We mould and assemble plastic parts for toy brands, and want a product of our own to fill our lines outside their season. It is to be a small camera quadcopter that folds for a bag and is flown in a garden or park in calm air.

1. Volume: 100,000 a year.
2. Folded, with its propellers still on, it fits a carton insert of 200 × 160 × 65 mm.
3. Ready to fly it weighs under 250 g, where many countries' rules get stricter.
4. It flies for 10 minutes on a charge, in ordinary flying.
5. It opens and folds by hand, without tools, and stays open in flight.
6. Any one leg takes an upward push of 40 N, as in a hard landing.
7. It sends live 720p video to a phone. The flyer sets the view by hand before take-off, from level to at least 60° down.
8. It holds its height when the sticks are let go.
9. Lights show the flyer which end is the front.
10. The owner changes the battery without tools, and a broken propeller with a small screwdriver.
11. A blocked rotor must not burn out its motor or wiring.
12. It works outdoors from 0 to 40 °C.
13. Factory cost is at most 24 dollars, without handset and packing.

We have injection presses, a toolroom, ultrasonic welding, a stamping line, a small turning shop and assembly benches. Regular suppliers do die casting, springs, plating, fasteners, circuit boards, printing, foam and rubber, and we buy motors and cells from catalogues.

**Design reasoning**

**Ten minutes from a light machine**

I size the drives for 200 g, so each rotor lifts 0.49 N in hover. Disc size decides the flight time, because ideal hover power goes as one over the diameter. A 132 mm propeller needs 0.49^1.5 / √(2 × 1.2 × 0.0137) = 1.9 W ideally, and I allow 3.4 W at the shaft for so small a rotor. Propellers of half that size would double the power and miss the ten minutes.

Brushless motors would give more thrust and last longer, but each needs its own three-phase controller. The cost aim speaks against that, so I take brushed coreless motors, 8.5 × 20 mm, 3.7 V, 51,200 rpm unloaded. That speed means 0.69 mN m per ampere. A propeller straight on the shaft takes 5.6 mN m at 5,800 rpm, or 8 A, and 8² × 0.34 ohm puts 22 W of heat into a can the size of a pencil stub. So I gear it: 11 teeth on 59, module 0.3, gives 5.4:1 and centres of 10.5 mm. The motor then gives about 1.1 mN m at 1.75 A.

Four motors and the electronics draw about 7.6 A. One 1.8 Ah cell, with 85% of it used, lasts 12 minutes. A second cell in its case would weigh some 50 g and use up the whole mass allowance.

**Getting 132 mm propellers into the carton**

With fixed arms the rotors stand at least 132 mm apart both ways, and however the blades are turned, one side of the machine measures 225 mm or more, against 200. So the arms fold about vertical pivots, the front pair back and the rear pair forward. The rear pivots stand wider (x ±59 against ±50.7) and those arms fold further in, so that the gear bowls lie one behind the other, 6.5 mm apart. Open, the rotors stand 176 to 186 mm apart, which leaves at least 43 mm between blade circles. All blades run at one height, so the front arms must be opened first.

The motor hangs below its gear, and the housing round it goes down to the ground as a leg. That saves a separate undercarriage.

**A fold that stays open**

Each arm turns on a hollow post of the lower shell. A screw from above clamps the upper cheek on the post's end and not on the arm, so tightening it can't jam the fold. A rubber ring, squeezed from 1.5 to 1.2 mm, gives friction.

For the lock I weigh a sprung steel ball against a tongue moulded in the arm's floor. The tongue costs no extra piece. It is 7 mm wide, tapers from 2.1 to 1.2 mm, and lifts 0.85 mm between notches, at an estimated 14 N. The open notch lies 2° past the stop, so the bump stays about 0.25 mm up its 50° ramp and keeps pressing the arm on the stop: 4.1 N × tan 50° × 8 mm = 39 mN m before friction. The rotor's peak torque is 14 mN m.

A 40 N push on a foot acts 35.5 mm from the pivot. Where the lead channel meets the round pocket at the hub, 5 mm out, two side walls of about 2.5 × 8 mm carry it: 40 × 30.5 / 53 = 23 MPa, roughly half of what ABS bears. Nearer the pivot the load spreads into floor and hub, and that needs a test.

**Rotor drive**

One moulding holds the motor and both rotor bushes, so a single tool sets the gear centres. It is glass-filled nylon, since the winding sheds 1.75² × 0.34 = 1 W beside it. Air comes down through the gear cover and this holder, and leaves by slots in leg and bowl. A 2 mm steel shaft runs in sintered bushes, and a collar under the lower one takes the lift. The acetal gear's hub drives the propeller by two flats; one screw under a snap-in cap holds it.

**Body, battery and camera**

The body is two ABS shells, parted at the middle of the arm slots. The battery could drop through a hatch in the belly, but a 37.4 mm wide pack would leave strips under 9 mm at the waist, in the floor that ties the forks together. So it slides in at the tail and latches with a moulded tongue. Peak current is 4 × 4.2 A plus the electronics, about 17.5 A, hence a keyed 20 A plug.

The camera sits in a cradle on two pins. A screwed keeper closes the pin notches and stops the tilt at level and at 70° down. Two rubber rings, squeezed 0.2 mm, hold the angle. White lamps sit in the nose and red ones in the tail.

The flight board lies above the battery. Its barometer stands in a ring of open-cell foam under a hood, out of the propellers' draught. Each motor has its own current shunt, so that the controller can limit it to 4.2 A and stop everything if a rotor stays blocked for 0.3 s. The video board lies behind the camera.

Motor leads rise beside the can, run under a cover along the arm, curl round the hub and cross the hollow upper cheek. Combs in the lower shell grip them while the shells are closed. The nose lamps have a 5-pole plug, too wide for the 4-pole video socket beside it.

**Making it**

At 100,000 a year, and four times that for the parts that all arms share, nearly everything is injection moulded, with walls mostly of 1.0 to 1.3 mm and draft on the taller faces. The arm needs one slide, for the leg's air slots. Channel cover, holder, gear cover and foot are the same on all four arms; only arms, propellers and motors come in two hands. The shaft is headed and ground. Motors come with pinions fitted.

Each drive is built on the bench, lowered into its arm and closed with three screws. Camera, video board, lamps and nose panel go into the lower shell, then arms, rings and flight board. The upper shell follows, with eight screws from below and four at the pivots, then propellers, caps and battery.

**Check against the brief**

- Folded size: met, at 175 × about 145 × 58.5 mm with the blades laid back.
- Mass: the pieces add up to about 200 g without the boards' components, over the 180 g I aim at but under 250; to be weighed.
- Ten minutes: 12 in hover by the sum above, but 0.85 × 1.8 Ah / 11.5 A = 8 at steady full throttle; to be flown.
- Folding: by hand, without tools. The lock's force is an estimate, to be tested. The hub has 0.2 mm of lift, which the ring only damps.
- 40 N on a leg: 23 MPa in the arm's walls; the hub's 1.3 mm floor, the post and the fork's cheeks have still to be worked out for the full 40 × 35.5 = 1,420 N mm, then tested.
- Camera tilt: met, 70°. Video link: to be tested.
- Height hold and blocked rotor: the hardware is planned, but the boards are modelled without its sensors, shunts and controller, and both rest on firmware; to be tested.
- Lights: two white in the nose and two red in the tail tell the ends apart; whether 5 mA each shows in sunlight is to be tested, and the current raised if not.
- Battery and propeller changes: met, by a finger latch and by one screw under a cap. Either hand of propeller fits any hub, though, and only the slope of the blades and moulded dots tell them apart. A wrong one pushes down and throws the machine over at take-off, blades running, so a printed leaflet has to go into every box and show the owner that the dots under blade and arm have to match, one with one and two with two. It can't stop an owner who doesn't read it, so this stays open: the two hands need unlike flats on gear hub and propeller, which aren't in the model yet.
- 0 to 40 °C: to be tested, the motors at the hot end first, then the thrust on a cold cell.
- Cost: not costed. It has to be before release, with the cavities and press hours that 100,000 a year takes. Brushed motors, moulded locks and latches, and shared arm parts serve it.

The weakest point is thrust. I estimate 1.6 times the weight on a full cell and 1.3 at 3.7 V. That may do for calm air and little more. The thrust must be measured before release; if it falls short, mass has to come off or a stronger motor go in.

design.py (build123d, millimetres) builds the pieces and their assembly, and ends with product, the parts list, where each made piece names the folder of its shop programs. Its other words: bodies: what moves as one, the first standing still; joins: how the copies of a body hold; joints: a tree, each at 0 in the pose drawn; after: joints that move first; holds_by: the pair that keeps a setting, or hand, or load; stops: copies that meet at the end of a range; couples: gears, screws, belts and cables; followers: pushed along until they touch; cables: drawn only; order: each copy with the way it comes from, and how far; show: about six seconds of the product at work; comes_out: pulls right out; limbs: a latch, tab or flap that bends as part of its piece; yearly: how many are made in a year; spec: the ratings, loads, sizes and flows of such a product; drives: what moves each axis; balances: it walks, flies, swims or balances. Part 1 of 2:

FILE: design.py
"""Foldable WiFi camera quadcopter with geared brushed rotors, folded. The nose points to -y, the feet stand on z = 0."""
import math
from functools import cache

from build123d import *


WALL = 1.2
DRAFT = math.tan(math.radians(1.5))  # outer walls
FINE_DRAFT = math.tan(math.radians(0.6))  # ribs, bosses and bores

# Screws: 1.7 pan-head tapping screws
SCREW_D, SCREW_HEAD_D, SCREW_HEAD_H = 1.7, 3.2, 1.4
SCREW_LENGTHS = {"Shell": 6, "Pivot": 7, "Pod": 7, "Channel": 5, "Keeper": 6, "Board": 6}
PROP_SCREW_L, SCREW_PITCH, WASHER_D, WASHER_H = 6, 0.6, 4.6, 0.4  # the propellers' screws have a washer head
PILOT_D, PILOT_DEPTH, CLEAR_D, WELL_D, BOSS_D = 1.35, 5.6, 2.0, 4.1, 3.8

# Body
BELLY, SEAM = 23.5, 31.5
NOSE_Y, CHIN_Y, NOSE_HALF, TAIL_Y = -90.3, -89.0, 16.3, 80
FLANK = [(29.6, -72.7), (32.6, -43), (27.5, -27), (27.5, 26), (31, 56), (27.5, TAIL_Y)]  # right side, nose to tail
CHIN_Z, CHIN_END_Y = 31.2, -59  # the underside rises from the belly to the chin
CROWN, BROW_R = 0.6, 0.6
# Roof sections: y, half width of the top face, height of its crease, slope of the flank
ROOF_FRONT = [(-92, 16.1, 44.3, 0.46), (-74, 16.8, 47.1, 0.47), (-56, 17, 49.3, 0.58), (-38, 16.8, 50.7, 0.62), (-20, 16, 51.6, 0.56), (-2, 14.4, 52.3, 0.5), (16, 12.4, 52.6, 0.45)]
ROOF_REAR = [ROOF_FRONT[-1], (49, 12.5, 46.7, 0.42), (82, 14.5, 39.8, 0.42)]
GROOVE_LINE = [(27.6, -67), (24.5, -58.5), (20.6, -44), (16.9, -23), (14.7, -2), (12.9, 15)]
GROOVE_W, GROOVE_DEPTH = 1.0, 0.3
SHELL_SCREWS = [((side * x, y), z) for x, y, z in ((23.5, -66, 36), (33.5, -50, SEAM), (35.5, 47.5, SEAM), (24.6, 63, SEAM)) for side in (1, -1)]  # place, top of the lower boss
PILOT_RECESS = 0.6  # each upper boss enters its lower one

# Nose panel and lamps
PANEL_OUTLINE = [(16.4, 32.6), (28, 29.7), (28, 39.9), (16.2, 43.4)]  # x, z, right side
PANEL_GAP, PANEL_CORNER, PANEL_END_Y = 0.15, 1.2, -73.6
EAR_X, EAR_Y, EAR_W, BUTTRESS_X = 11.5, -83.5, 1.2, 5.5
LAMP_X, LAMP_Y, LAMP_Z, LAMP_HOLE = 21.7, -78.4, 36.5, 3.5
TAIL_LAMP_X = 23.2
LED_D, LED_FLANGE_D, LED_FLANGE_H, LED_H = 3, 3.8, 1, 5.2

# Camera fairing, lugs and cradle
FAIRING_Z, FAIRING_TOP = 16.5, 29.5
FAIRING_FOOT = (12, -77.3, -36)  # half width, front, rear
FAIRING_HEAD = (22.3, -79, -21)
STRAKE_Y, STRAKE_W, STRAKE_ROWS = -72.9, 1.4, ((20, 0.4), (27.6, 1.2))  # z, how far it stands off the fairing
RECESS_HALF, RECESS_REAR, RECESS_TOP = 9.3, -64.5, 27.7
TILT_Y, TILT_Z, TILT_RANGE = -73.8, 22.8, 70
LUG_IN, LUG_OUT, LUG_HALF, LUG_Z = 6.1, 7.6, 3.6, 18.3
LUG_ROOT_OUT, LUG_ROOT_Z, HATCH_FRONT = 8.2, 25.9, -81.4
CRADLE_HALF, CRADLE_FRONT, CRADLE_REAR, CRADLE_WALL, APRON_Z = 5.3, -5.5, 5.1, 1.2, 2.7
TILT_PIN_D, LENS_D, LENS_FRONT, SENSOR_W, SENSOR_FRONT, SENSOR_REAR = 2.5, 7.4, -6.8, 8, -1.6, 3.7
KEEPER_X, KEEPER_Z, KEEPER_W, KEEPER_T = 12.2, 30.4, 5, 1.8
FLAT_CABLE_L, FLAT_BEND_R, FLAT_LOOP_Z = 20, 1.8, 35.6  # free length from the camera to its socket; the loop pays out as the camera tilts
VENT_XS, VENT_Y, VENT_SIZE = (-7, -3.5, 0, 3.5, 7), -50, (1.4, 16)

# Forks: pivot, bearing of the fork, length to the root, bearing of the arm folded and open (right side)
FRONT_FORK = ((50.7, -63), -37, 35, 87.5, -36)
REAR_FORK = ((59, 61.5), 32, 44, -108.5, 42)
KNUCKLE_R, FORK_HALF_H, FORK_CHAMFER, SLOT_HALF_H = 9.4, 8, 1.6, 4.5
POST_D, POST_TOP, THRUST_R, CHEEK_BOSS_R, PIVOT_HOLE_D = 4.6, 35.7, (3.9, 5.0), 4.6, 3.8
PIVOT_SEAT, PIVOT_PILOT = POST_TOP + 1.8, 5.9
TRACK_R, DETENT_LIFT, DETENT_RAMP, DETENT_LEAD = (7.2, 8.7), 0.85, 50, 2  # the open notch lies DETENT_LEAD degrees past the stop
PIVOT_RING, TILT_RING, RING_SQUEEZED = (4.5, 1.5), (4, 1), 1.2  # friction rings: bore, cord
CHEEK_BOSS_Z = POST_TOP - 0.8  # the post's tip is held in the top cheek
RING_SEAT_Z, RING_SEAT_R, HUB_TOP = CHEEK_BOSS_Z - RING_SQUEEZED, 4.1, CHEEK_BOSS_Z - 0.2  # the hub's rim holds the ring in, and limits lift and tilt

# Combs that grip the leads
MOTOR_LEAD_D, LAMP_LEAD_D, COMB_GRIP, COMB_T, COMB_DEPTH = 0.9, 0.6, 0.05, 1.4, 1.8
COMB_Y, COMB_TOP, COMB_XS = -4.6, 38.1, {FRONT_FORK: (-16, -30), REAR_FORK: (-16, -38)}  # from the pivot, along its fork
TAIL_COMB_X, TAIL_COMBS = 21.5, ((69.5, 34.5), (53, 39.5))  # y, top

# Arm, along x from its pivot
ARM_LENGTH, ARM_Z0, ARM_Z1, ARM_PARTING, ARM_WALL, ARM_CHAMFER = 46, 27.5, 35.5, 33.5, 1.3, 0.7
BEAM_END, BEAM_HALF = 37, 7.7
STOP_LUG_X = -5.3
HUB_R, HUB_PLAY = 5, 0.25
TONGUE_ROOT, TONGUE_TIP, TONGUE_HALF, TONGUE_T, TONGUE_SLIT = 20, 6.9, 3.5, (2.1, 1.2), 1.0  # detent tongue, thick at its root and tip
BUMP_X, BUMP_LAND, BUMP_Z = (7.3, 8.7), 0.6, SEAM - SLOT_HALF_H - DETENT_LIFT
CHANNEL_START, CHANNEL_END, CHANNEL_HALF, CHANNEL_SCREW_X, WIRE_NOTCH = 7.5, 31, 6.6, 23.2, 2.8
CHANNEL_HEAD_Z, CHANNEL_SEAT = ARM_Z0 + SCREW_HEAD_H, ARM_Z0 + SCREW_HEAD_H + 1  # the head lies flush
POD_R, POD_TOP, LOBE_R, LEG_Z, POD_BLEND, RIM_R = 14.7, 39.5, 7.0, 3.3, 2, 0.6
POD_ROWS = [(ARM_PARTING, 0, POD_R), (29, -0.1, 14.4), (24, -0.6, 13.7), (17, -3.2, 10.9), (11, -6.2, 7.7), (6, -9.6, 4.0)]  # z, shift from the rotor, radius
LEG_ROWS = [(LEG_Z, 5.3), (4.2, 6.0), (11, 6.7)]  # z, radius
LEG_SLOT_YS, LEG_SLOT_W, LEG_SLOT_Z = (-4.4, 0, 4.4), 1.0, (12, 23)
POD_VENT_YS, POD_VENT_W, POD_VENT_X = (-3.4, 0, 3.4), 1.8, (2.5, 9.5)  # outlets under the bowl, from the rotor
DOT_D, DOT_PITCH = 1.6, 3  # one dot under arms and blades of hand A, two under those of hand B
POD_SCREW_R, POD_SCREW_ANGLE = 11.5, 52
FOOT_D, FOOT_STEM_D, FOOT_STEM_H = 6.6, 4, 3.6
COVER_R, COVER_LOBE_R, COVER_TOP, COVER_WALL, COVER_HOLE_D = 13.15, 5.5, 42.3, 1.0, 9.2
COVER_SLOT_R, COVER_SLOT_W, COVER_SLOT_ARC = 8.3, 3, 38

# Rotor drive
MODULE, PINION_TEETH, GEAR_TEETH, SHIFT, BACKLASH = 0.3, 11, 59, 0.35, 0.07  # the backlash comes off the moulded gear
CENTRES = MODULE * (PINION_TEETH + GEAR_TEETH) / 2
RATIO = GEAR_TEETH / PINION_TEETH
MOTOR_X = ARM_LENGTH - CENTRES
MOTOR_D, MOTOR_L, MOTOR_SHAFT_D, MOTOR_SHAFT_OUT, MOTOR_NOSE_D, MOTOR_RPM = 8.5, 20, 1.0, 5, 3, 51200  # standard 8520 coreless motor
HOLDER_Z = ARM_Z1 - WALL
SLEEVE_R, SLEEVE_Z, TUBE_R, TUBE_Z = 5.4, 23.5, 2.9, 25
BUSH_BORE, BUSH_D, BUSH_L, BUSH_FLANGE_D, BUSH_FLANGE_H = 2, 3.5, 3, 4.5, 0.6
BUSH_SEAT_DEPTH, END_PLAY = 2.7, 0.3
PINION_H, PINION_BORE = 3.4, 0.98  # standard pinion for a plain 1 mm shaft; the motor comes with it fitted
PINION_Z = HOLDER_Z + MOTOR_SHAFT_OUT - PINION_H  # pressed on flush with the shaft's end
GEAR_Z = ARM_Z1 + BUSH_FLANGE_H
GEAR_RIM_Z, GEAR_FACE, GEAR_WEB, GEAR_RIM_R, GEAR_HOLE_D, GEAR_HOLE_R = 0.4, 2.4, 1.2, 7.4, 2.8, 5.0
GEAR_HUB_D, GEAR_HUB_H, GEAR_FLATS, GEAR_FLATS_H, GEAR_GATE_D = 5, 13.4, 3.8, 6, 2
SHAFT_D, SHAFT_Z, SHAFT_L, SHAFT_CHAMFER, SHAFT_BORE = 1.97, 19.5, 24.3, 0.3, 1.93
SHOULDER_Z = TUBE_Z - BUSH_FLANGE_H - END_PLAY  # the collar is pressed against this step, which sets the end play
SHAFT_END_D, SHAFT_END_L = 1.5, SHOULDER_Z - SHAFT_Z  # both seats are knurled
COLLAR_D, COLLAR_H, COLLAR_BORE = 4.2, 3.5, 1.47

# Propeller and cap
PROP_Z = GEAR_Z + GEAR_HUB_H  # the propeller seats on the gear's hub
NECK_R, NECK_Z, PROP_HUB_R, PROP_HUB_Z, PROP_TOP = 4.1, 41.2, 5, 46.6, 54
# Blade sections: radius, leading edge (y, z), trailing edge (y, z), thickness
BLADE_ROWS = [(2.5, 3.0, 52.6, -3.0, 48.6, 1.6), (8, 4.8, 52.8, -5.2, 47.9, 1.5), (18, 6.4, 52.8, -8.4, 47.3, 1.3), (32, 7.1, 52.4, -7.7, 47.4, 1.15), (48, 6.8, 51.7, -6.2, 47.9, 1.0), (60, 5.6, 51.2, -5.2, 48.4, 0.9), (66, 4.8, 50.9, -4.8, 48.6, 0.9)]
BLADE_CAMBER, BLADE_EDGE, TIP_CORNER, ROOT_BLEND = 0.045, 0.7, 1.5, 0.6
PROP_WEB = 1.6  # under the screw's head
CAP_R, CAP_H, CAP_SEAT_D, CAP_SKIRT_H, CAP_WALL, CAP_BEAD = 4.7, 4.5, 7.6, 2.4, 1.15, 0.18  # as deep a bead as strips out of the mould
PROP_BEARINGS = (-106, -81, -80, -106.5)

# Battery
CELL_T, CELL_W, CELL_L, CELL_BOARD_L, CELL_Y = 9, 34, 60, 4.5, 2  # high-rate 903460 pouch cell
CASE_HALF, CASE_Y0, CASE_Y1, CASE_Z0, CASE_Z1, CASE_WALL, BAY_PLAY = 18.7, -14, 84.7, 25, 35.7, 1.0, 0.3
CASE_LEAD_IN = (1, 2.5)  # across, along
BAY_HALF, BAY_TOP, RUNNER_X, GUIDE_T, LIP_W, LIP_L = CASE_HALF + BAY_PLAY, CASE_Z1 + CASE_WALL + BAY_PLAY, 10, 1.1, 3.5, 7.5
LATCH_ROOT, LATCH_HALF, LATCH_T, LATCH_Y, LATCH_BARB, LATCH_PAD, LATCH_LIFT = 64.5, 7, 1.6, 77.7, 1.2, 2.1, 5.4
PLUG_W, PLUG_H, PLUG_L, PLUG_Z, PLUG_PINS = 12, 6, 6, 31, ((-2.5, 2.4), (2.5, 2.0))  # unlike pins key it
PLUG_Y, PLUG_PLAY, PLUG_LEAD_IN, PLUG_LEG_D, SOCKET_TAIL_L = CASE_Y0 - 0.2, 0.25, 0.5, 1.5, 3

# Boards and power button
BOARD_T, BOARD_HOLE_D, BOARD_CORNER = 1.0, 2.2, 2
FLIGHT_BOARD = (24.5, -28, 31, 41.5)  # half width, front, rear, underside
FLIGHT_SCREWS, FLIGHT_PEGS = [(21.3, -20.5), (-21.3, 27.5)], [(-21.3, -20.5), (21.3, 27.5)]
VIDEO_BOARD = (19, -61, -24, 29)
VIDEO_SCREWS, VIDEO_RESTS = [(-15.5, -57.5), (15.5, -34)], [(15.5, -57.5), (-15.5, -34)]
BAROMETER_AT, FOAM_AT = (13.6, 3), (13.6, 2)  # the foam's window takes the sensor and its capacitor
FOAM_D, FOAM_WINDOW, FOAM_T, FOAM_SQUEEZED = 12, 6, 3, 2.1
BUTTON_Y, BUTTON_D, BUTTON_TOP, BUTTON_SEAT, BUTTON_TRAVEL, BUTTON_SLACK, BUTTON_CUP = 25, 7, 51.4, 48.8, 0.25, 0.3, 1.1
SWITCH_W, SWITCH_BODY_H, SWITCH_H, SWITCH_BUTTON_D = 6, 3.5, 5, 3.5  # standard 6 x 6 tactile switch
SWITCH_Z = FLIGHT_BOARD[3] + BOARD_T
MOTOR_SOCKET_X, NOSE_SOCKET_X, LINK_SOCKET_X, TAIL_SOCKET_AT = 13.4, -3.9, 4.4, (0, 17)
NOSE_PAIR_X = 1.5  # each nose lamp's two poles, either side of the empty middle one of a JST SH 5
BATTERY_PADS, BATTERY_HOLE_D = [(x, PLUG_Y - 3.8) for x, _ in PLUG_PINS], 1.8
AERIAL_PAD, VIDEO_SOCKET_AT = (-22.3, 11.8), (-14.5, -41.5)


# Shapes that the pieces are built from

def both_sides(points):
    """A closed outline from its right half."""
    return [*points, *[(-x, y) for x, y in reversed(points)]]


def pairs(points):
    return [(side * x, y) for x, y in points for side in (1, -1)]


def rectangle(x0, x1, y0, y1):
    return [(x0, y0), (x1, y0), (x1, y1), (x0, y1)]


def swung(points, angle, about=(0, 0)):
    c, s = math.cos(math.radians(angle)), math.sin(math.radians(angle))
    return [(about[0] + x * c - y * s, about[1] + x * s + y * c) for x, y in points]


def inset(points, by):
    """An anticlockwise outline with its edges moved inward."""
    corners = [Vector(*p) for p in points]
    inward = [(b - a).normalized().rotate(Axis.Z, 90) for a, b in zip(corners, corners[1:] + corners[:1])]
    moved = [p + (m + n) * (by / (1 + m.dot(n))) for p, m, n in zip(corners, inward[-1:] + inward, inward)]
    return [(p.X, p.Y) for p in moved]


def through(*levels, plane=Plane.XY):
    """A flat-sided solid through outlines: (height, points)."""
    return Solid.make_loft([plane * Wire.make_polygon([(x, y, z) for x, y in points]) for z, points in levels], ruled=True)


def prism(points, z0, z1, plane=Plane.XY):
    return through((z0, points), (z1, points), plane=plane)


def drafted(points, z0, z1, draft=FINE_DRAFT):
    """An outline at z0 that narrows toward z1."""
    return through((z0, points), (z1, inset(points, abs(z1 - z0) * draft)))


def turned(at, *levels):
    """A round solid through (height, radius)."""
    outline = [(0, 0, levels[0][0]), *[(r, 0, z) for z, r in levels], (0, 0, levels[-1][0])]
    return Solid.revolve(Face(Wire.make_polygon(outline)), 360, Axis.Z).rotate(Axis.Z, 11).translate((*at, 0))


def peg(at, d, z0, z1, draft=FINE_DRAFT):
    """A boss or core pin, d across at its tip z0, that widens toward its root z1."""
    return turned(at, (z0, d / 2), (z1, d / 2 + abs(z1 - z0) * draft))


def pilot(at, mouth, way, depth=PILOT_DEPTH):
    """The hole for a tapping screw, with its lead-in."""
    return turned(at, (mouth - way * 0.1, PILOT_D / 2 + 0.3), (mouth + way * 0.2, PILOT_D / 2), (mouth + way * depth, PILOT_D / 2))


def tongue_shape(levels, length, flare=0.0):
    """A bar along x, round at the origin, through (height, radius); its sides close in by flare a millimetre."""
    wires, lean = [], math.atan(flare)
    for z, r in levels:
        a, b = (r * math.sin(lean), r * math.cos(lean)), r / math.cos(lean) - flare * length
        ends = [(a[0], -a[1], z), (length, -b, z), (length, b, z), (a[0], a[1], z)]
        wires.append(Wire([*(Edge.make_line(p, q) for p, q in zip(ends, ends[1:])), Edge.make_three_point_arc(ends[3], (-r, 0, z), ends[0])]))
    return Solid.make_loft(wires, ruled=True)


def blended(solids, radius):
    """Two round bodies side by side as one, with the creases between them filled in."""
    with BuildPart() as body:
        add(solids)
        fillet([e for e in body.edges() if abs((e @ 0).Z - (e @ 1).Z) > 0.2 and abs((e @ 0.5).Y) > 1], radius)
    return body.part


def dots(count, at, tip, root):
    """A row of dots along x."""
    return [turned((at[0] + (k - (count - 1) / 2) * DOT_PITCH, at[1]), (tip, DOT_D / 2 - 0.2), (root, DOT_D / 2)) for k in range(count)]


def clipped(solids, by):
    return [piece for solid in solids for piece in (solid & by).solids()]


ALONG_Y = Plane((0, 0, 0), (1, 0, 0), (0, -1, 0))  # outlines in x and z; heights are -y
ALONG_X = Plane.YZ  # outlines in y and z; heights are x


# Shells

def on_forks(shape_of):
    """The solids of shape_of(length, folded, opened), drawn along +x from a pivot with the arm folding toward +y, at all four forks."""
    placed = []
    for pivot, bearing, length, folded, opened in (FRONT_FORK, REAR_FORK):
        hand = math.copysign(1, folded)
        for solid in shape_of(length, hand * (folded - bearing), hand * (opened - bearing)):
            right = (solid if hand > 0 else solid.mirror(Plane.XZ)).rotate(Axis.Z, bearing).translate((*pivot, 0))
            placed += [right, right.mirror(Plane.YZ)]
    return placed


PIVOTS = pairs([FRONT_FORK[0], REAR_FORK[0]])
BEAM_FLARE = (KNUCKLE_R - BEAM_HALF) / BEAM_END


def fork_bars(way, depth):
    """The upper (1) or lower (-1) cheeks, depth under the skin."""
    r, high = KNUCKLE_R - depth, FORK_HALF_H - FORK_CHAMFER
    levels = [(SEAM - way * bool(depth), r), (SEAM + way * (high - 0.4 * depth), r - high * DRAFT), (SEAM + way * (FORK_HALF_H - depth), r - high * DRAFT - FORK_CHAMFER + 0.6 * depth)]
    return on_forks(lambda length, folded, opened: [tongue_shape(levels, length).rotate(Axis.Z, 180)])


def fork_slots():
    """The room that each arm sweeps; its ends are the opening and the folding stop."""
    def slot(length, folded, opened):
        flank = [(x, KNUCKLE_R + 0.05 - BEAM_FLARE * x) for x in (31, 4)]
        outline = [*swung([(STOP_LUG_X, -6.5), (STOP_LUG_X, -14), (14, -14)], opened), (14, 14), *swung([(31, -5), *flank], folded)]
        return [through((SEAM - SLOT_HALF_H, inset(outline, 0.02)), (SEAM, inset(outline, -0.04)), (SEAM + SLOT_HALF_H, inset(outline, 0.02)))]
    return on_forks(slot)


def fork_ribs(way, start):
    """The wall that a folded arm lies against."""
    def rib(length, folded, opened):
        outline = [(x, KNUCKLE_R + off - BEAM_FLARE * x) for x, off in ((start, 0), (30, 0), (30, WALL), (start, WALL))]
        return [drafted(swung(outline, folded), SEAM + way * FORK_HALF_H, SEAM)]
    return [piece for solid, bar in zip(on_forks(rib), fork_bars(way, WALL / 2)) for piece in (solid & bar).solids()]


def comb_places(fork, side):
    """Where a motor's leads are gripped, in the fork and past the screw boss, and the bearing of their way out."""
    pivot, bearing, _, folded, _ = fork
    places = swung([(x, math.copysign(1, folded) * COMB_Y) for x in COMB_XS[fork]], bearing, pivot)
    return [(side * x, y) for x, y in places], bearing if side > 0 else 180 - bearing


def comb(at, bearing, top, lead_d):
    """A post with a slot that grips two leads side by side."""
    half = lead_d - COMB_GRIP
    slot = both_sides([(half - 0.02, top - COMB_DEPTH), (half, top - 0.4), (half + 0.3, top + 0.1)])
    with BuildPart() as post:
        add(drafted(rectangle(-COMB_T / 2, COMB_T / 2, -half - 1.3, half + 1.3), BELLY + WALL / 2, top))
        add(prism(slot, -COMB_T, COMB_T, ALONG_X), mode=Mode.SUBTRACT)
    return post.part.rotate(Axis.Z, bearing).translate((*at, 0))


def combs():
    motor = [comb(at, bearing, COMB_TOP, MOTOR_LEAD_D) for fork in COMB_XS for side in (1, -1) for places, bearing in [comb_places(fork, side)] for at in places]
    return motor + [comb((side * TAIL_COMB_X, y), 90, top, LAMP_LEAD_D) for y, top in TAIL_COMBS for side in (1, -1)]


def with_mirrored(solids):
    return [piece for solid in solids for piece in (solid, solid.mirror(Plane.YZ))]


@cache
def roof(depth):
    """All that lies under the crowned top and its two flanks, depth under the skin."""
    def section(y, half, z, slope):
        side = z - slope * (36 - half) - depth * math.hypot(1, slope)
        half, z = half - 0.2 * depth, z - depth
        corners = [(-half, y, z), (-36, y, side), (-36, y, 20), (36, y, 20), (36, y, side), (half, y, z)]
        return Wire([*(Edge.make_line(p, q) for p, q in zip(corners, corners[1:])), Edge.make_three_point_arc(corners[-1], (0, y, z + CROWN), corners[0])])
    front, rear = (Solid.make_loft([section(*row) for row in rows]) for rows in (ROOF_FRONT, ROOF_REAR))
    return front.fuse(rear)


@cache
def upper_body(depth):
    plan = inset(both_sides([(NOSE_HALF, NOSE_Y), *FLANK]), depth)
    with BuildPart() as body:
        add(drafted(plan, SEAM - bool(depth), 56, DRAFT))
        add(roof(depth), mode=Mode.INTERSECT)
        if not depth:
            fillet([e for e in body.edges() if all(v.Y < FLANK[0][1] + 1 and v.Z > LAMP_Z for v in e.vertices())], BROW_R)
        add(fork_bars(1, depth))
    return body.part


def roof_grooves():
    with BuildPart() as grooves:
        with BuildSketch(Plane.XY.offset(38)):
            with BuildLine():
                inner = Spline(*[(x - GROOVE_W / 2, y) for x, y in GROOVE_LINE])
                outer = Spline(*[(x + GROOVE_W / 2, y) for x, y in GROOVE_LINE])
                Line(inner @ 0, outer @ 0)
                Line(inner @ 1, outer @ 1)
            make_face()
            mirror(about=Plane.YZ)
        extrude(amount=18, dir=(0, 0, 1))
        add(roof(GROOVE_DEPTH), mode=Mode.SUBTRACT)
    return grooves.part.solids()


def panel_window(gap, y0, y1):
    with BuildPart() as window:
        with BuildSketch(ALONG_Y.offset(-y1)) as outline:
            Polygon(*inset(both_sides(PANEL_OUTLINE), gap), align=None)
            fillet([v for v in outline.vertices() if abs(v.X) > LAMP_X], PANEL_CORNER - gap)
        extrude(amount=y1 - y0)
    return window.part


def buttresses(front, root, tip):
    """Two ribs that back the nose panel against a knock."""
    return [through((root, rectangle(x - 0.55, x + 0.55, front, front + 5.5)), (tip, rectangle(x - 0.48, x + 0.48, front + 0.07, front + 1.6))) for x in (BUTTRESS_X, -BUTTRESS_X)]


def nose_zone(z0, z1):
    """Where the panel, not the seam, parts the shells."""
    return prism(rectangle(-25, 25, -100, -72), z0, z1)


def tail_openings(reach=3):
    """The mouth of the battery bay and the seats of the tail lamps."""
    half, low, high = BAY_HALF, CASE_Z0 - 0.1, BAY_TOP
    mouth = prism(both_sides([(half, low), (half + 0.4, SEAM), (half, high)]), 3 - TAIL_Y, -TAIL_Y - reach, ALONG_Y)
    return [mouth, *[Solid.make_cylinder(LED_D / 2 + 0.05, 6, Plane((side * TAIL_LAMP_X, TAIL_Y - 3, SEAM), z_dir=(0, 1, 0))) for side in (1, -1)]]


def mouth_rim(z, way):
    """A bead along the battery's mouth, which also takes the gate."""
    return prism(rectangle(-CASE_HALF, CASE_HALF, TAIL_Y - 0.8, TAIL_Y + 0.1), z, z + way * WALL)


def upper_wells():
    """Holes that open to the top: the pivot screws' and the button's."""
    bore = BUTTON_D / 2 + 0.3
    return [*[peg(at, PIVOT_HOLE_D, PIVOT_SEAT, SEAM + FORK_HALF_H + 1) for at in PIVOTS], peg((0, BUTTON_Y), 2 * bore, BUTTON_SEAT + BUTTON_SLACK + 0.4, 55)]


def make_upper_shell():
    inside = upper_body(WALL / 2)
    with BuildPart() as shell:
        add(upper_body(0))
        add(roof_grooves(), mode=Mode.SUBTRACT)
        add(upper_body(WALL), mode=Mode.SUBTRACT)
        add(fork_ribs(1, 12))  # they start further out than the lower ones, to let the leads by
        add(mouth_rim(BAY_TOP, 1))
        add([*fork_slots(), panel_window(0, -100, -72), nose_zone(SEAM - 1, LAMP_Z), *tail_openings()], mode=Mode.SUBTRACT)
        # cheek bosses, screw bosses, the button's collar, the hood that presses on the barometer's foam and two ribs that hold the battery down
        collar, hood, foam_top = BUTTON_SEAT + BUTTON_SLACK, (FOAM_D + FOAM_WINDOW) / 2, SWITCH_Z + FOAM_SQUEEZED
        bosses = [peg(at, 2 * CHEEK_BOSS_R, CHEEK_BOSS_Z, 40) for at in PIVOTS]
        bosses += [peg((0, BUTTON_Y), BUTTON_D + 3.2, collar, 55), peg(FOAM_AT, hood + 1, foam_top, 55) - peg(FOAM_AT, hood - 1.2, 56, foam_top - 1)]
        bosses += [drafted(rectangle(x - 0.55, x + 0.55, 42, TAIL_Y - 0.5), 52, BAY_TOP + 0.02) for x in (-RUNNER_X, RUNNER_X)]
        add(clipped(bosses + buttresses(-88.35, 46.5, 40.5), inside))
        add(clipped([peg(at, BOSS_D, z - PILOT_RECESS, 52) for at, z in SHELL_SCREWS], inside))
        add([pilot(at, z - PILOT_RECESS, 1, 6.6 if z == SEAM else 7.4) for at, z in SHELL_SCREWS], mode=Mode.SUBTRACT)
        add(upper_wells(), mode=Mode.SUBTRACT)
        add(turned((0, BUTTON_Y), (collar, BUTTON_D / 2 + 0.65), (collar + 0.4, BUTTON_D / 2 + 0.3)), mode=Mode.SUBTRACT)  # the button's lead-in
        add([peg(at, POST_D + 0.2, POST_TOP, CHEEK_BOSS_Z - 1) for at in PIVOTS], mode=Mode.SUBTRACT)
        add([peg(at, CLEAR_D, POST_TOP - 1, 40, 0) for at in PIVOTS], mode=Mode.SUBTRACT)
    return shell.part


@cache
def lower_body(depth):
    top = SEAM + 5
    plan = inset(both_sides([(NOSE_HALF + 0.1, CHIN_Y), *FLANK]), depth)
    rise = (CHIN_Z - BELLY) / (CHIN_END_Y - CHIN_Y)
    under_chin = [(-100, 10), (CHIN_END_Y + 10, 10), (CHIN_END_Y + 10, BELLY + depth - 10 * rise), (-100, BELLY + depth + (CHIN_END_Y + 100) * rise)]
    (half0, front0, rear0), (half1, front1, rear1) = FAIRING_FOOT, FAIRING_HEAD
    with BuildPart() as body:
        add(through((BELLY + depth, inset(plan, (SEAM - BELLY - depth) * DRAFT)), (top, inset(plan, (SEAM - top) * DRAFT))))
        add(prism(under_chin, -40, 40, ALONG_X), mode=Mode.SUBTRACT)
        add(through((FAIRING_Z + depth, rectangle(-half0 + depth / 2, half0 - depth / 2, front0 + depth, rear0 - depth / 2)),
                    (FAIRING_TOP + depth, rectangle(-half1 + depth / 2, half1 - depth / 2, front1 + depth, rear1 - depth / 2))))
        add(fork_bars(-1, depth))
    return body.part


def camera_recess(grow):
    outline = rectangle(-RECESS_HALF - grow, RECESS_HALF + grow, -86, RECESS_REAR + grow)
    return drafted(outline, RECESS_TOP + grow, FAIRING_Z - 3, -FINE_DRAFT)


def camera_hatch():
    """The way in for the cradle, and the notches for its pins."""
    half = TILT_PIN_D / 2 + 0.1
    with BuildPart() as hatch:
        add(drafted(rectangle(-LUG_IN, LUG_IN, HATCH_FRONT, RECESS_REAR - 0.3), TILT_Z, 34, -FINE_DRAFT))
        add(drafted(rectangle(-LUG_IN, LUG_IN, HATCH_FRONT, RECESS_REAR - 0.3), TILT_Z, LUG_Z))
        with BuildSketch(ALONG_X):
            with BuildLine():
                Polyline((TILT_Y - half, TILT_Z), (TILT_Y - half - 0.15, 34), (TILT_Y + half + 0.15, 34), (TILT_Y + half, TILT_Z))
                ThreePointArc((TILT_Y + half, TILT_Z), (TILT_Y, TILT_Z - half), (TILT_Y - half, TILT_Z))
            make_face()
        extrude(amount=LUG_ROOT_OUT + 0.3, both=True)
    return hatch.part


def lower_wells():
    """Holes that open to the underside: screw wells, and the cores of posts."""
    wells = [peg(at, WELL_D, z - PILOT_RECESS - WALL, 20) for at, z in SHELL_SCREWS]
    wells += [peg(at, 2.4, POST_TOP - PIVOT_PILOT - WALL, 20) for at in PIVOTS]
    return wells + [peg(at, 1.6, FLIGHT_BOARD[3] - PILOT_DEPTH - WALL, 20) for at in FLIGHT_SCREWS + FLIGHT_PEGS]


def floor_windows():
    """Vents, the slots for the panel's ears and the window that the battery latches in."""
    (wide, long), ear = VENT_SIZE, EAR_W / 2 + 0.15
    windows = [prism(rectangle(x - wide / 2, x + wide / 2, VENT_Y - long / 2, VENT_Y + long / 2), FAIRING_Z, FAIRING_Z + 2) for x in VENT_XS]
    windows += [prism(rectangle(x - ear, x + ear, EAR_Y - 1.15, EAR_Y + 1.15), 29, 33) for x in (EAR_X, -EAR_X)]
    return windows + [prism(rectangle(-LATCH_HALF, LATCH_HALF, LATCH_Y - 4.5, LATCH_Y + 0.3), BELLY, BELLY + 2)]


def vee(half, z0, z1):
    """The section of the detent's bump and of its notches."""
    return both_sides([(half, z0), (half + (z1 - z0) / math.tan(math.radians(DETENT_RAMP)), z1)])


def detent_notches(length, folded, opened):
    """A notch at each end of the arm's travel. Folded, the tongue lies slack. Open, its bump stays on the ramp and presses the arm on its stop."""
    section = lambda more: vee(BUMP_LAND / 2 + more, BUMP_Z - 0.03, SEAM - SLOT_HALF_H + 0.1)
    track = [(TRACK_R[0] - 0.5, section(0.03)), (TRACK_R[1] + 0.15, section(0.03))]
    return [through(*track, plane=ALONG_X).rotate(Axis.Z, folded), through(*track, (KNUCKLE_R + 0.3, section(0.3)), plane=ALONG_X).rotate(Axis.Z, opened - DETENT_LEAD)]


def strakes():
    """A rib down each side of the fairing."""
    flank = lambda z: FAIRING_FOOT[0] + (FAIRING_HEAD[0] - FAIRING_FOOT[0]) * (z - FAIRING_Z) / (FAIRING_TOP - FAIRING_Z)
    half = lambda z: STRAKE_W / 2 - (FAIRING_TOP - z) * FINE_DRAFT
    return with_mirrored([through(*[(z, rectangle(flank(z) - 0.5, flank(z) + out, STRAKE_Y - half(z), STRAKE_Y + half(z))) for z, out in STRAKE_ROWS])])


def lip_pockets():
    """The room under the two ramped lips that hold the battery's nose down, open to the belly."""
    x0, y0, y1, high = BAY_HALF - LIP_W - 0.3, PLUG_Y, PLUG_Y + LIP_L + 0.3, BAY_TOP - BELLY
    foot = rectangle(x0 - 0.06 * high, BAY_HALF + high * FINE_DRAFT, y0 - high * FINE_DRAFT, y1 + 0.06 * high)
    ramp = prism([(y1 - 3, BAY_TOP), (y1, BAY_TOP), (y1 - 0.06, BAY_TOP + 0.9)], x0, BAY_HALF, ALONG_X)
    return with_mirrored([through((BELLY - 0.5, foot), (BAY_TOP, rectangle(x0, BAY_HALF, y0, y1))) + ramp])


def bay_walls():
    """Side guides and runners that ramp in from the mouth, fences against the leads, the lips, and the box that takes the push on the plug."""
    floor, outer, mouth, top = BELLY + WALL / 2, BAY_HALF + GUIDE_T, TAIL_Y - 0.7, PLUG_Z + PLUG_H / 2
    guide = [(BAY_HALF, PLUG_Y), (outer, PLUG_Y), (outer, mouth - 7), (outer + 0.5, mouth), (BAY_HALF + 0.5, mouth), (BAY_HALF, mouth - 7)]
    runner = [(CASE_Y0 + 2, floor), (mouth, floor), (mouth, CASE_Z0 - 0.2), (mouth - 6, CASE_Z0), (CASE_Y0 + 2, CASE_Z0)]
    sides = [drafted(guide, floor, SEAM - 1), drafted(rectangle(BAY_HALF, outer, 35, 56), floor, BAY_TOP), prism(runner, RUNNER_X - 0.5, RUNNER_X + 0.5, ALONG_X),
             drafted(rectangle(BAY_HALF - LIP_W, outer + 0.4, PLUG_Y - 1.5, PLUG_Y + LIP_L), floor, BAY_TOP + 1.8),
             drafted(rectangle(BAY_HALF, outer + 0.4, PLUG_Y, PLUG_Y + LIP_L + 1.8), floor, BAY_TOP + 1.8)]
    half, back = PLUG_W / 2 + PLUG_PLAY, PLUG_Y - PLUG_L - PLUG_PLAY
    with BuildPart() as box:
        add(drafted(rectangle(-outer, outer, PLUG_Y - 1.3, PLUG_Y), floor, top))
        add(drafted(rectangle(-half - WALL, half + WALL, back - WALL, PLUG_Y - 0.5), floor, top))
        add(drafted(rectangle(-half, half, back, PLUG_Y - 1.3), floor, top, -FINE_DRAFT), mode=Mode.SUBTRACT)
        add(plug_notch(PLUG_Y - 0.65, PLUG_PLAY), mode=Mode.SUBTRACT)
    return [*with_mirrored(sides), box.part]


def make_lower_shell():
    inside, floor = lower_body(WALL / 2), BELLY + WALL / 2
    with BuildPart() as shell:
        add(lower_body(0))
        add(lower_body(WALL), mode=Mode.SUBTRACT)
        add(fork_ribs(-1, 6))
        add([mouth_rim(CASE_Z0 - 0.1, -1), *strakes()])
        add(prism(rectangle(-80, 80, -100, 100), SEAM, 40) - nose_zone(SEAM - 1, 41), mode=Mode.SUBTRACT)
        add([*fork_slots(), panel_window(0, -100, -72), *tail_openings()], mode=Mode.SUBTRACT)
        # camera recess between the cheeks, with two lugs
        add(clipped([camera_recess(WALL)], lower_body(0)))
        add(camera_recess(0), mode=Mode.SUBTRACT)
        add([drafted(rectangle(x - 1, x + 1, TILT_Y - LUG_HALF, TILT_Y + LUG_HALF), RECESS_TOP + 0.5, LUG_Z) for x in (LUG_OUT - 0.9, 0.9 - LUG_OUT)])
        add(with_mirrored([drafted(rectangle(LUG_IN, LUG_ROOT_OUT, TILT_Y - LUG_HALF - 0.1, TILT_Y + LUG_HALF + 0.1), RECESS_TOP + 0.5, LUG_ROOT_Z)]))
        add(camera_hatch(), mode=Mode.SUBTRACT)
        # pivot posts, each with a thrust ring and a detent track
        for at in PIVOTS:
            add([peg(at, 2 * outer, top, BELLY + WALL) - peg(at, 2 * inner, floor, SEAM) for (inner, outer), top in ((TRACK_R, SEAM - SLOT_HALF_H), (THRUST_R, ARM_Z0))])
            add(turned(at, (floor, POST_D / 2 + 0.5), (ARM_Z0 - 0.3, POST_D / 2 + 0.3), (ARM_Z0, POST_D / 2 + 0.08), (POST_TOP - 0.3, POST_D / 2), (POST_TOP, POST_D / 2 - 0.3)))
        add(on_forks(detent_notches), mode=Mode.SUBTRACT)
        # screw bosses and board posts
        bosses = [peg(at, WELL_D + 2.2, z, 20) for at, z in SHELL_SCREWS]
        bosses += [peg(at, BOSS_D, KEEPER_Z, 16) for at in pairs([(KEEPER_X, TILT_Y)])]
        bosses += [peg(at, BOSS_D, VIDEO_BOARD[3], 16) for at in VIDEO_SCREWS] + [peg(at, 2.2, VIDEO_BOARD[3], 16) for at in VIDEO_RESTS]
        add(clipped(bosses + buttresses(-87.65, 29.5, 35.5), inside))
        add([peg(at, BOSS_D, FLIGHT_BOARD[3], floor) for at in FLIGHT_SCREWS + FLIGHT_PEGS])
        add([turned(at, (FLIGHT_BOARD[3], 0.9), (FLIGHT_BOARD[3] + 1.4, 0.88), (FLIGHT_BOARD[3] + 1.8, 0.6)) for at in FLIGHT_PEGS])
        add(bay_walls())
        add(combs())
        add([*lower_wells(), *floor_windows(), *lip_pockets()], mode=Mode.SUBTRACT)
        add([peg(at, BOSS_D + 0.4, z - PILOT_RECESS, z + 1) for at, z in SHELL_SCREWS], mode=Mode.SUBTRACT)
        add([peg(at, CLEAR_D, 26, z, 0) for at, z in SHELL_SCREWS], mode=Mode.SUBTRACT)
        mouths = [(PIVOTS, POST_TOP, PIVOT_PILOT), (VIDEO_SCREWS, VIDEO_BOARD[3], PILOT_DEPTH), (FLIGHT_SCREWS, FLIGHT_BOARD[3], PILOT_DEPTH)]
        add([pilot(at, z, -1, depth) for places, z, depth in mouths for at in places], mode=Mode.SUBTRACT)
        add([pilot(at, KEEPER_Z, -1, 10.2) for at in pairs([(KEEPER_X, TILT_Y)])], mode=Mode.SUBTRACT)
    return shell.part


def panel_body(depth):
    """The nose's three faces, which lean forward, depth under the skin."""
    end = FLANK[0]
    face = lambda y, lean: inset(both_sides([(NOSE_HALF, y), (end[0] - lean, end[1]), (end[0] - lean, -60)]), depth)
    return through((28, face(CHIN_Y + 0.4, 0)), (45, face(NOSE_Y + 0.3, 0.4)))


def lamp_bores():
    """The lamps' seats, open to the front."""
    return [Solid.make_cone(LAMP_HOLE / 2 - 0.2, LAMP_HOLE / 2 + 0.25, 9, Plane((x, LAMP_Y, LAMP_Z), (-x, 0, 0), (0, -1, 0))) for x in (LAMP_X, -LAMP_X)]


def make_nose_panel():
    with BuildPart() as panel:
        add(panel_body(0))
        add(panel_body(WALL), mode=Mode.SUBTRACT)
        add(panel_window(PANEL_GAP, -100, PANEL_END_Y), mode=Mode.INTERSECT)
        # lamp tubes, and two ribs whose ears catch in the shells
        tubes = [Solid.make_cone(2.6, 2.75, 9, Plane((x, LAMP_Y, LAMP_Z), z_dir=(0, -1, 0))) for x in (LAMP_X, -LAMP_X)]
        low, high = PANEL_OUTLINE[0][1] + PANEL_GAP, PANEL_OUTLINE[-1][1] - PANEL_GAP
        rib = [(-90, low), (EAR_Y - 1, low - 0.08), (EAR_Y - 1, 30), (EAR_Y + 1, 30), (EAR_Y + 1, 36), (-86.5, 40), (-86.5, 43.9), (-88.4, 43.9), (-88.4, high), (-90, high)]
        taper = lambda x: [(x - EAR_W / 2 - 0.08, -90), (x + EAR_W / 2 + 0.08, -90), (x + EAR_W / 2 - 0.04, -80), (x - EAR_W / 2 + 0.04, -80)]
        ribs = [prism(rib, x - EAR_W, x + EAR_W, ALONG_X) & prism(taper(x), 20, 50) for x in (EAR_X, -EAR_X)]
        add(clipped(tubes + ribs, panel_body(WALL / 2)))
        add(lamp_bores(), mode=Mode.SUBTRACT)
    return panel.part


def make_power_button():
    """A key cap whose cup is pushed on the switch's plunger."""
    seat, r, grip = SWITCH_Z + SWITCH_H, BUTTON_D / 2, SWITCH_BUTTON_D / 2 - 0.025
    with BuildPart() as button:
        add(turned((0, 0), (seat - BUTTON_CUP, grip + 1.1), (BUTTON_SEAT - 1, grip + 1.15), (BUTTON_SEAT - 1, r + 1.2), (BUTTON_SEAT, r + 1.2), (BUTTON_SEAT, r), (BUTTON_TOP - 0.5, r - 0.03), (BUTTON_TOP, r - 0.5)))
        add(turned((0, 0), (seat - BUTTON_CUP, grip + 0.25), (seat - BUTTON_CUP + 0.25, grip), (seat, grip), (seat, grip - 0.35), (BUTTON_TOP - WALL, grip - 0.4)), mode=Mode.SUBTRACT)
    return button.part


# Camera, about its tilt axis

def make_camera_cradle():
    half, top, room = CRADLE_HALF, CRADLE_HALF - CRADLE_WALL, SENSOR_W / 2 + 0.08
    outline = rectangle(-half, half, CRADLE_FRONT, CRADLE_REAR)
    with BuildPart() as cradle:
        add(through((-half, inset(outline, 0.08)), (0, outline), (top, inset(outline, 0.05))))
        with BuildSketch(ALONG_X):
            Circle(TILT_PIN_D / 2)
        extrude(amount=LUG_OUT - 0.05, both=True)
        with BuildSketch(ALONG_X):
            Circle(TILT_RING[0] / 2)  # shoulders that carry the friction rings
        extrude(amount=LUG_IN - 0.15, both=True)
        add(prism(rectangle(-half - 1, half + 1, CRADLE_FRONT - 1, CRADLE_FRONT + 1.35), APRON_Z - 0.2, half), mode=Mode.SUBTRACT)  # room for the lid's apron
        add(drafted(rectangle(-room, room, SENSOR_FRONT - 0.1, SENSOR_REAR + 0.1), -room, half, -FINE_DRAFT), mode=Mode.SUBTRACT)
        add(lens_notch(), mode=Mode.SUBTRACT)
        add(prism(rectangle(-3.4, 3.4, SENSOR_REAR - 1, CRADLE_REAR + 1), top - 0.9, half), mode=Mode.SUBTRACT)  # way out for the flat cable
    return cradle.part


def lens_notch():
    r = LENS_D / 2 + 0.25
    with BuildPart() as notch:
        with BuildSketch(ALONG_Y):
            with BuildLine():
                Polyline((-r, 0), (-r - 0.1, 6), (r + 0.1, 6), (r, 0))
                ThreePointArc((r, 0), (0, -r), (-r, 0))
            make_face()
        extrude(amount=1 - CRADLE_FRONT)
    return notch.part


def make_cradle_lid():
    r, seat = LENS_D / 2 + 0.1, CRADLE_HALF - CRADLE_WALL
    with BuildPart() as lid:
        add(prism(rectangle(0.05 - CRADLE_HALF, CRADLE_HALF - 0.05, CRADLE_FRONT + 0.05, CRADLE_FRONT + 1.2), APRON_Z, seat))  # the apron closes the notch over the lens
        with BuildSketch(ALONG_Y):
            Circle(r)
        extrude(amount=1 - CRADLE_FRONT, mode=Mode.SUBTRACT)
        add(prism(inset(rectangle(-CRADLE_HALF, CRADLE_HALF, CRADLE_FRONT, CRADLE_REAR), 0.05), seat, CRADLE_HALF))
    return lid.part


def make_camera_keeper():
    top, stop = KEEPER_Z + KEEPER_T, -CRADLE_HALF * math.tan(math.radians(TILT_RANGE / 2))
    half = TILT_PIN_D / 2 - 0.02
    with BuildPart() as keeper:
        with BuildSketch(Plane.XY.offset(KEEPER_Z)):
            SlotCenterToCenter(2 * KEEPER_X, KEEPER_W)
            with Locations((0, -2)):
                Rectangle(8, 7)
            with Locations((KEEPER_X, 0), (-KEEPER_X, 0)):
                Circle(CLEAR_D / 2, mode=Mode.SUBTRACT)
        extrude(amount=KEEPER_T)
        # two fingers close the lugs' notches and end flush with their faces, so that the rings bear all round
        add(with_mirrored([drafted(rectangle(LUG_IN - 0.07, LUG_OUT, -half, half), top, TILT_Z + TILT_PIN_D / 2 + 0.1)]))
        add(prism(rectangle(-3.5, 3.5, stop - 1.5, stop), top, TILT_Z + CRADLE_HALF))  # the stop for both ends of the tilt
    return keeper.part


def make_camera_module():
    with BuildPart() as camera:
        with BuildSketch(ALONG_Y.offset(-SENSOR_REAR)):
            Rectangle(SENSOR_W, SENSOR_W)
        extrude(amount=SENSOR_REAR - SENSOR_FRONT)
        with BuildSketch(ALONG_Y):
            Circle(LENS_D / 2)
        extrude(amount=-LENS_FRONT)
        with BuildSketch(ALONG_Y.offset(-LENS_FRONT)):
            Circle(2.8)
            with PolarLocations(2.8, 4, 45):
                Rectangle(0.9, 1.2)  # notches for the focusing key
        extrude(amount=-0.4, mode=Mode.SUBTRACT)
        with Locations(ALONG_Y.offset(-LENS_FRONT - 0.4)):
            CounterSinkHole(1.0, 1.9, 1.2, 130)
    return camera.part


def make_camera_lens():
    with BuildPart() as lens:
        with BuildSketch(ALONG_Y.offset(-LENS_FRONT - 1.6)):
            Circle(1.0)
        extrude(amount=1.0)
        fillet(lens.edges().sort_by(Axis.Y)[0], 0.4)
    return lens.part


# Arms, along x from the pivot

ROTOR_AT, MOTOR_AT = (ARM_LENGTH, 0), (MOTOR_X, 0)
POD_SCREWS = [swung([(POD_SCREW_R, 0)], side * POD_SCREW_ANGLE, ROTOR_AT)[0] for side in (1, -1)]


def beam_body(depth):
    r = KNUCKLE_R - depth
    if depth:
        return tongue_shape([(ARM_Z0 + depth, r - 0.15), (ARM_Z1 + 1, r)], CHANNEL_END + ARM_WALL - depth, BEAM_FLARE)
    levels = [(ARM_Z0, r - ARM_CHAMFER), (ARM_Z0 + ARM_CHAMFER, r - 0.1), (ARM_PARTING, r), (ARM_Z1 - ARM_CHAMFER, r - 0.03), (ARM_Z1, r - ARM_CHAMFER + 0.1)]
    return tongue_shape(levels, BEAM_END, BEAM_FLARE)


def beam_room():
    """The pocket round the hub and the channel, whose side walls grow thicker toward the knuckle."""
    floor = ARM_Z0 + ARM_WALL
    return [peg((0, 0), 2 * (KNUCKLE_R - ARM_WALL - 0.15), floor, ARM_Z1 + 1, DRAFT), drafted(rectangle(0, CHANNEL_END, -CHANNEL_HALF, CHANNEL_HALF), floor, ARM_Z1 + 1, -FINE_DRAFT)]

@cache
def pod_halves(depth):
    """The gear bowl that flows into the leg, below and above the parting, depth under the skin; inside, it widens all the way up."""
    top, more = (POD_TOP + 1, 0.17) if depth else (POD_TOP, -0.1)
    lift = lambda z: z + 0.6 * depth * (z < ARM_PARTING)
    bowl = Solid.make_loft([Wire.make_circle(r - 1.15 * depth, Plane((ARM_LENGTH + shift, 0, lift(z)), x_dir=(-1, 0, 0), z_dir=(0, 0, 1))) for z, shift, r in POD_ROWS])
    leg = turned(MOTOR_AT, *[(z + depth * (z < 5), r - 1.12 * depth) for z, r in LEG_ROWS], (ARM_PARTING, LOBE_R - depth))
    rim = blended([turned(at, (ARM_PARTING, r), (top, r + more)) for at, r in ((ROTOR_AT, POD_R - 1.15 * depth), (MOTOR_AT, LOBE_R - depth))], POD_BLEND + depth)
    if depth:
        return bowl + leg, rim
    return blended([bowl, leg], POD_BLEND + 1), rim.fillet(RIM_R, rim.edges().group_by(Axis.Z)[-1])


@cache
def pod_body(depth):
    with BuildPart() as pod:
        add(pod_halves(depth))
    return pod.part


def pod_scallops(grow):
    """The wells of the two screws that hold the gear cover."""
    top, r = HOLDER_Z - WALL + grow, WELL_D / 2 + grow * 0.9
    well = tongue_shape([(12, r + (top - 12) * 1.6 * FINE_DRAFT), (top, r)], 6)
    return [well.rotate(Axis.Z, side * POD_SCREW_ANGLE).translate((*at, 0)) for side, at in zip((1, -1), POD_SCREWS)]


def leg_slots():
    return [prism(rectangle(MOTOR_X - 10, MOTOR_X, y - LEG_SLOT_W / 2, y + LEG_SLOT_W / 2), *LEG_SLOT_Z) for y in LEG_SLOT_YS]


def pod_vents():
    """Air comes down through cover and holder, passes the motor and leaves here and by the leg's slots."""
    x0, x1 = (ARM_LENGTH + x for x in POD_VENT_X)
    return [drafted(rectangle(x0, x1, y - POD_VENT_W / 2, y + POD_VENT_W / 2), LEG_Z + 5, 25) for y in POD_VENT_YS]


def wire_notch(gap):
    return drafted(rectangle(MOTOR_X - LOBE_R - 1, MOTOR_X - 4, gap - WIRE_NOTCH / 2, WIRE_NOTCH / 2 - gap), ARM_Z0 + ARM_WALL, POD_TOP + 1, -FINE_DRAFT)


def tongue_slit():
    outer, top = TONGUE_HALF + TONGUE_SLIT, CHANNEL_SEAT + 0.2
    with BuildPart() as slit:
        add(drafted(rectangle(TONGUE_TIP - TONGUE_SLIT, TONGUE_ROOT, -outer, outer), ARM_Z0, top, -DRAFT))
        add(drafted(rectangle(TONGUE_TIP, TONGUE_ROOT + 1, -TONGUE_HALF, TONGUE_HALF), ARM_Z0, top, DRAFT), mode=Mode.SUBTRACT)
    return slit.part


def tongue_slope():
    """What lies over the tongue, which tapers so that it bends evenly."""
    root, tip = (ARM_Z0 + thick for thick in TONGUE_T)
    return prism([(TONGUE_TIP - 0.5, tip), (BUMP_X[1], tip), (TONGUE_ROOT, root), (TONGUE_ROOT + 0.4, CHANNEL_SEAT + 0.1), (TONGUE_TIP - 0.5, CHANNEL_SEAT + 0.1)], -TONGUE_HALF - 0.5, TONGUE_HALF + 0.5, ALONG_Y)


def arm_bores():
    """Holes that open to the underside: the pivot's, the channel screw's and the foot's."""
    r = (POST_D + HUB_PLAY) / 2
    return [turned((0, 0), (ARM_Z0 - 1, r + 0.4), (ARM_Z0, r + 0.4), (ARM_Z0 + 0.3, r + 0.08), (RING_SEAT_Z, r)),
            peg((CHANNEL_SCREW_X, 0), WELL_D, CHANNEL_HEAD_Z, ARM_Z0 - 1),
            turned(MOTOR_AT, (LEG_Z - 1, FOOT_STEM_D / 2 + 0.25), (LEG_Z, FOOT_STEM_D / 2 + 0.25), (LEG_Z + 0.3, FOOT_STEM_D / 2 - 0.05), (LEG_Z + FOOT_STEM_H, FOOT_STEM_D / 2 - 0.05))]


@cache
def arm_shape():
    floor = ARM_Z0 + ARM_WALL
    lug = [(STOP_LUG_X, -KNUCKLE_R - 0.15), (1.5, -KNUCKLE_R - 0.15), (9, -8.5), (STOP_LUG_X, -6)]
    with BuildPart() as arm:
        add(beam_body(0))
        add(drafted(lug, ARM_PARTING, ARM_Z0 + 0.5))
        add(beam_room(), mode=Mode.SUBTRACT)
        # the detent's tongue with its bump, and the pad that it springs from
        add(drafted(rectangle(TONGUE_TIP, TONGUE_ROOT + 1, -TONGUE_HALF - 0.2, TONGUE_HALF + 0.2), floor - 0.3, CHANNEL_SEAT))
        add(drafted(rectangle(TONGUE_ROOT - 0.5, CHANNEL_SCREW_X + 3.2, -CHANNEL_HALF - 0.4, CHANNEL_HALF + 0.4), floor - 0.3, CHANNEL_SEAT))
        add([tongue_slope(), tongue_slit()], mode=Mode.SUBTRACT)
        add(prism(vee(BUMP_LAND / 2, BUMP_Z, ARM_Z0 + 0.1), *BUMP_X, ALONG_X))
        for half in pod_halves(0):
            add(half)
        add(clipped([peg(MOTOR_AT, 2 * LOBE_R, ARM_Z1, floor - 0.3, DRAFT)], beam_body(ARM_WALL / 2)))  # the lobe has draft inside the channel too
        add(pod_body(WALL), mode=Mode.SUBTRACT)
        # hub with the ring's seat, seats for the motor holder, ledges for the channel cover and the foot's socket
        add(peg((0, 0), 2 * HUB_R, HUB_TOP, floor - 0.3))
        add(peg((0, 0), 2 * RING_SEAT_R, RING_SEAT_Z, ARM_Z1, DRAFT), mode=Mode.SUBTRACT)
        ledges = [drafted(rectangle(x - 0.55, x + 0.55, y - 1.2, y + 1.2), 16, HOLDER_Z) for x, y in ((ARM_LENGTH - 5, 12.4), (ARM_LENGTH - 5, -12.4))]
        ledges += [drafted(rectangle(MOTOR_X + 0.6, MOTOR_X + 1.75, y - 2.4, y + 2.4), LEG_Z + 0.7, HOLDER_Z - MOTOR_L - 0.25) for y in (5.7, -5.7)]  # the motor can't sink out of mesh
        add(clipped(pod_scallops(WALL) + ledges, pod_body(WALL / 2)))
        add([drafted(rectangle(x - 0.55, x + 0.55, y - 0.7, y + 0.7), floor - 0.3, ARM_Z1 - WALL) for x in (10, 25.5) for y in (CHANNEL_HALF - 0.2, 0.2 - CHANNEL_HALF)])
        add(peg(MOTOR_AT, FOOT_STEM_D + 2, LEG_Z + FOOT_STEM_H, LEG_Z + 0.5))
        add([*pod_scallops(0), *arm_bores(), *leg_slots(), *pod_vents(), wire_notch(0)], mode=Mode.SUBTRACT)
        add([peg(at, CLEAR_D, ARM_Z0, ARM_Z1, 0) for at in [*POD_SCREWS, (CHANNEL_SCREW_X, 0)]], mode=Mode.SUBTRACT)
    return arm.part


def make_arm_a():
    with BuildPart() as arm:
        add(arm_shape())
        add(dots(1, (CHANNEL_SCREW_X, 5), ARM_Z0 - 0.3, ARM_Z0 + 0.1))
    return arm.part


def make_arm_b():
    with BuildPart() as arm:
        add(mirror(arm_shape(), about=Plane.XZ, mode=Mode.PRIVATE))
        add(dots(2, (CHANNEL_SCREW_X, -5), ARM_Z0 - 0.3, ARM_Z0 + 0.1))
    return arm.part


def make_channel_cover():
    half, seat = CHANNEL_HALF - 0.12, CHANNEL_SEAT
    with BuildPart() as cover:
        add(prism(rectangle(CHANNEL_START, CHANNEL_END - 0.2, -half, half), ARM_Z1 - WALL, ARM_Z1))
        add(peg(MOTOR_AT, 2 * LOBE_R + 0.3, 30, 40, 0), mode=Mode.SUBTRACT)
        # a finger that closes the notch in the pod above the leads
        x0, x1, side = MOTOR_X - LOBE_R, MOTOR_X - LOBE_R + 1.2, WIRE_NOTCH / 2 - 0.1
        add(prism([(x0 - 1, ARM_Z1 - WALL), (x1, ARM_Z1 - WALL), (x1, ARM_Z1), (x1 - 0.05, POD_TOP), (x0 + 0.08, POD_TOP), (x0, ARM_Z1), (x0 - 1, ARM_Z1)], -side, side, ALONG_Y))
        add(peg((CHANNEL_SCREW_X, 0), BOSS_D, seat, ARM_Z1 - 0.5))
        add(pilot((CHANNEL_SCREW_X, 0), seat, 1, 4.5), mode=Mode.SUBTRACT)
    return cover.part


def lobed(big, small, levels):
    """The outline round gear and pinion, through (height, inset)."""
    return [turned(at, *[(z, r - less) for z, less in levels]) for at, r in ((ROTOR_AT, big), (MOTOR_AT, small))]


def make_motor_holder():
    with BuildPart() as holder:
        add(lobed(COVER_R, COVER_LOBE_R + 0.15, [(HOLDER_Z, 0.05), (ARM_Z1, 0)]))
        add([peg(MOTOR_AT, 2 * SLEEVE_R, SLEEVE_Z, HOLDER_Z), peg(ROTOR_AT, 2 * TUBE_R, TUBE_Z, HOLDER_Z)])
        add(drafted(rectangle(MOTOR_X + 4, ARM_LENGTH - 2, -0.6, 0.6), HOLDER_Z, TUBE_Z + 1))
        add(turned(MOTOR_AT, (SLEEVE_Z, MOTOR_D / 2 + 0.25), (SLEEVE_Z + 0.4, MOTOR_D / 2 + 0.04), (HOLDER_Z - 2.8, MOTOR_D / 2 - 0.04), (HOLDER_Z, MOTOR_D / 2 - 0.04)), mode=Mode.SUBTRACT)
        add(drafted(rectangle(MOTOR_X - 7, MOTOR_X - 3, -1.3, 1.3), HOLDER_Z, SLEEVE_Z, -FINE_DRAFT), mode=Mode.SUBTRACT)  # the sleeve's slit carries the leads
        add(holder_bush_seats(), mode=Mode.SUBTRACT)
        with Locations((0, 0, ARM_Z1)):
            with Locations(MOTOR_AT):
                Hole(2.5, WALL)
            with Locations(*POD_SCREWS):
                Hole(CLEAR_D / 2 + 0.1, WALL)
            with Locations(ROTOR_AT), PolarLocations(8, 3, -95, 285):
                Hole(3.25, WALL)
    return holder.part


def holder_bush_seats():
    r, deep = BUSH_D / 2 - 0.02, BUSH_SEAT_DEPTH
    return turned(ROTOR_AT, (TUBE_Z, r + 0.3), (TUBE_Z + 0.3, r), (TUBE_Z + deep, r), (TUBE_Z + deep, r - 0.2), (ARM_Z1 - deep, r - 0.3), (ARM_Z1 - deep, r), (ARM_Z1 - 0.3, r), (ARM_Z1, r + 0.3))


def make_gear_cover():
    under = COVER_TOP - WALL
    with BuildPart() as cover:
        add(blended(lobed(COVER_R, COVER_LOBE_R, [(ARM_Z1, 0), (COVER_TOP, 0.13)]), POD_BLEND))
        fillet(cover.edges().group_by(Axis.Z)[-1], RIM_R)
        add(lobed(COVER_R, COVER_LOBE_R, [(ARM_Z1, COVER_WALL), (under, COVER_WALL + 0.1)]), mode=Mode.SUBTRACT)
        add(clipped([peg(at, BOSS_D - 0.2, ARM_Z1, COVER_TOP - 0.7) for at in POD_SCREWS], peg(ROTOR_AT, 2 * COVER_R - 0.6, 30, 45, 0)))
        add([pilot(at, ARM_Z1, 1, 5.3) for at in POD_SCREWS], mode=Mode.SUBTRACT)
        with BuildSketch(Plane.XY.offset(COVER_TOP)):
            with Locations(ROTOR_AT):
                Circle(COVER_HOLE_D / 2)
            for bearing in range(0, 360, 90):
                start = bearing - COVER_SLOT_ARC / 2
                arc = Edge.make_circle(COVER_SLOT_R, Plane((*ROTOR_AT, 0)), start, start + COVER_SLOT_ARC)
                SlotArc(arc, COVER_SLOT_W)
        extrude(amount=-WALL, mode=Mode.SUBTRACT)
    return cover.part


def make_foot():
    top = LEG_Z + FOOT_STEM_H
    with BuildPart() as foot:
        add(turned((0, 0), (0, FOOT_D / 2 - 0.5), (0.4, FOOT_D / 2 - 0.1), (LEG_Z, FOOT_D / 2), (LEG_Z, FOOT_STEM_D / 2), (top, FOOT_STEM_D / 2), (top, FOOT_STEM_D / 2 + 0.3), (top + 0.3, FOOT_STEM_D / 2 + 0.3), (top + 1.2, FOOT_STEM_D / 2 - 0.3)))
        add(peg((0, 0), 1.6, 2.4, top + 1.2), mode=Mode.SUBTRACT)
    return foot.part
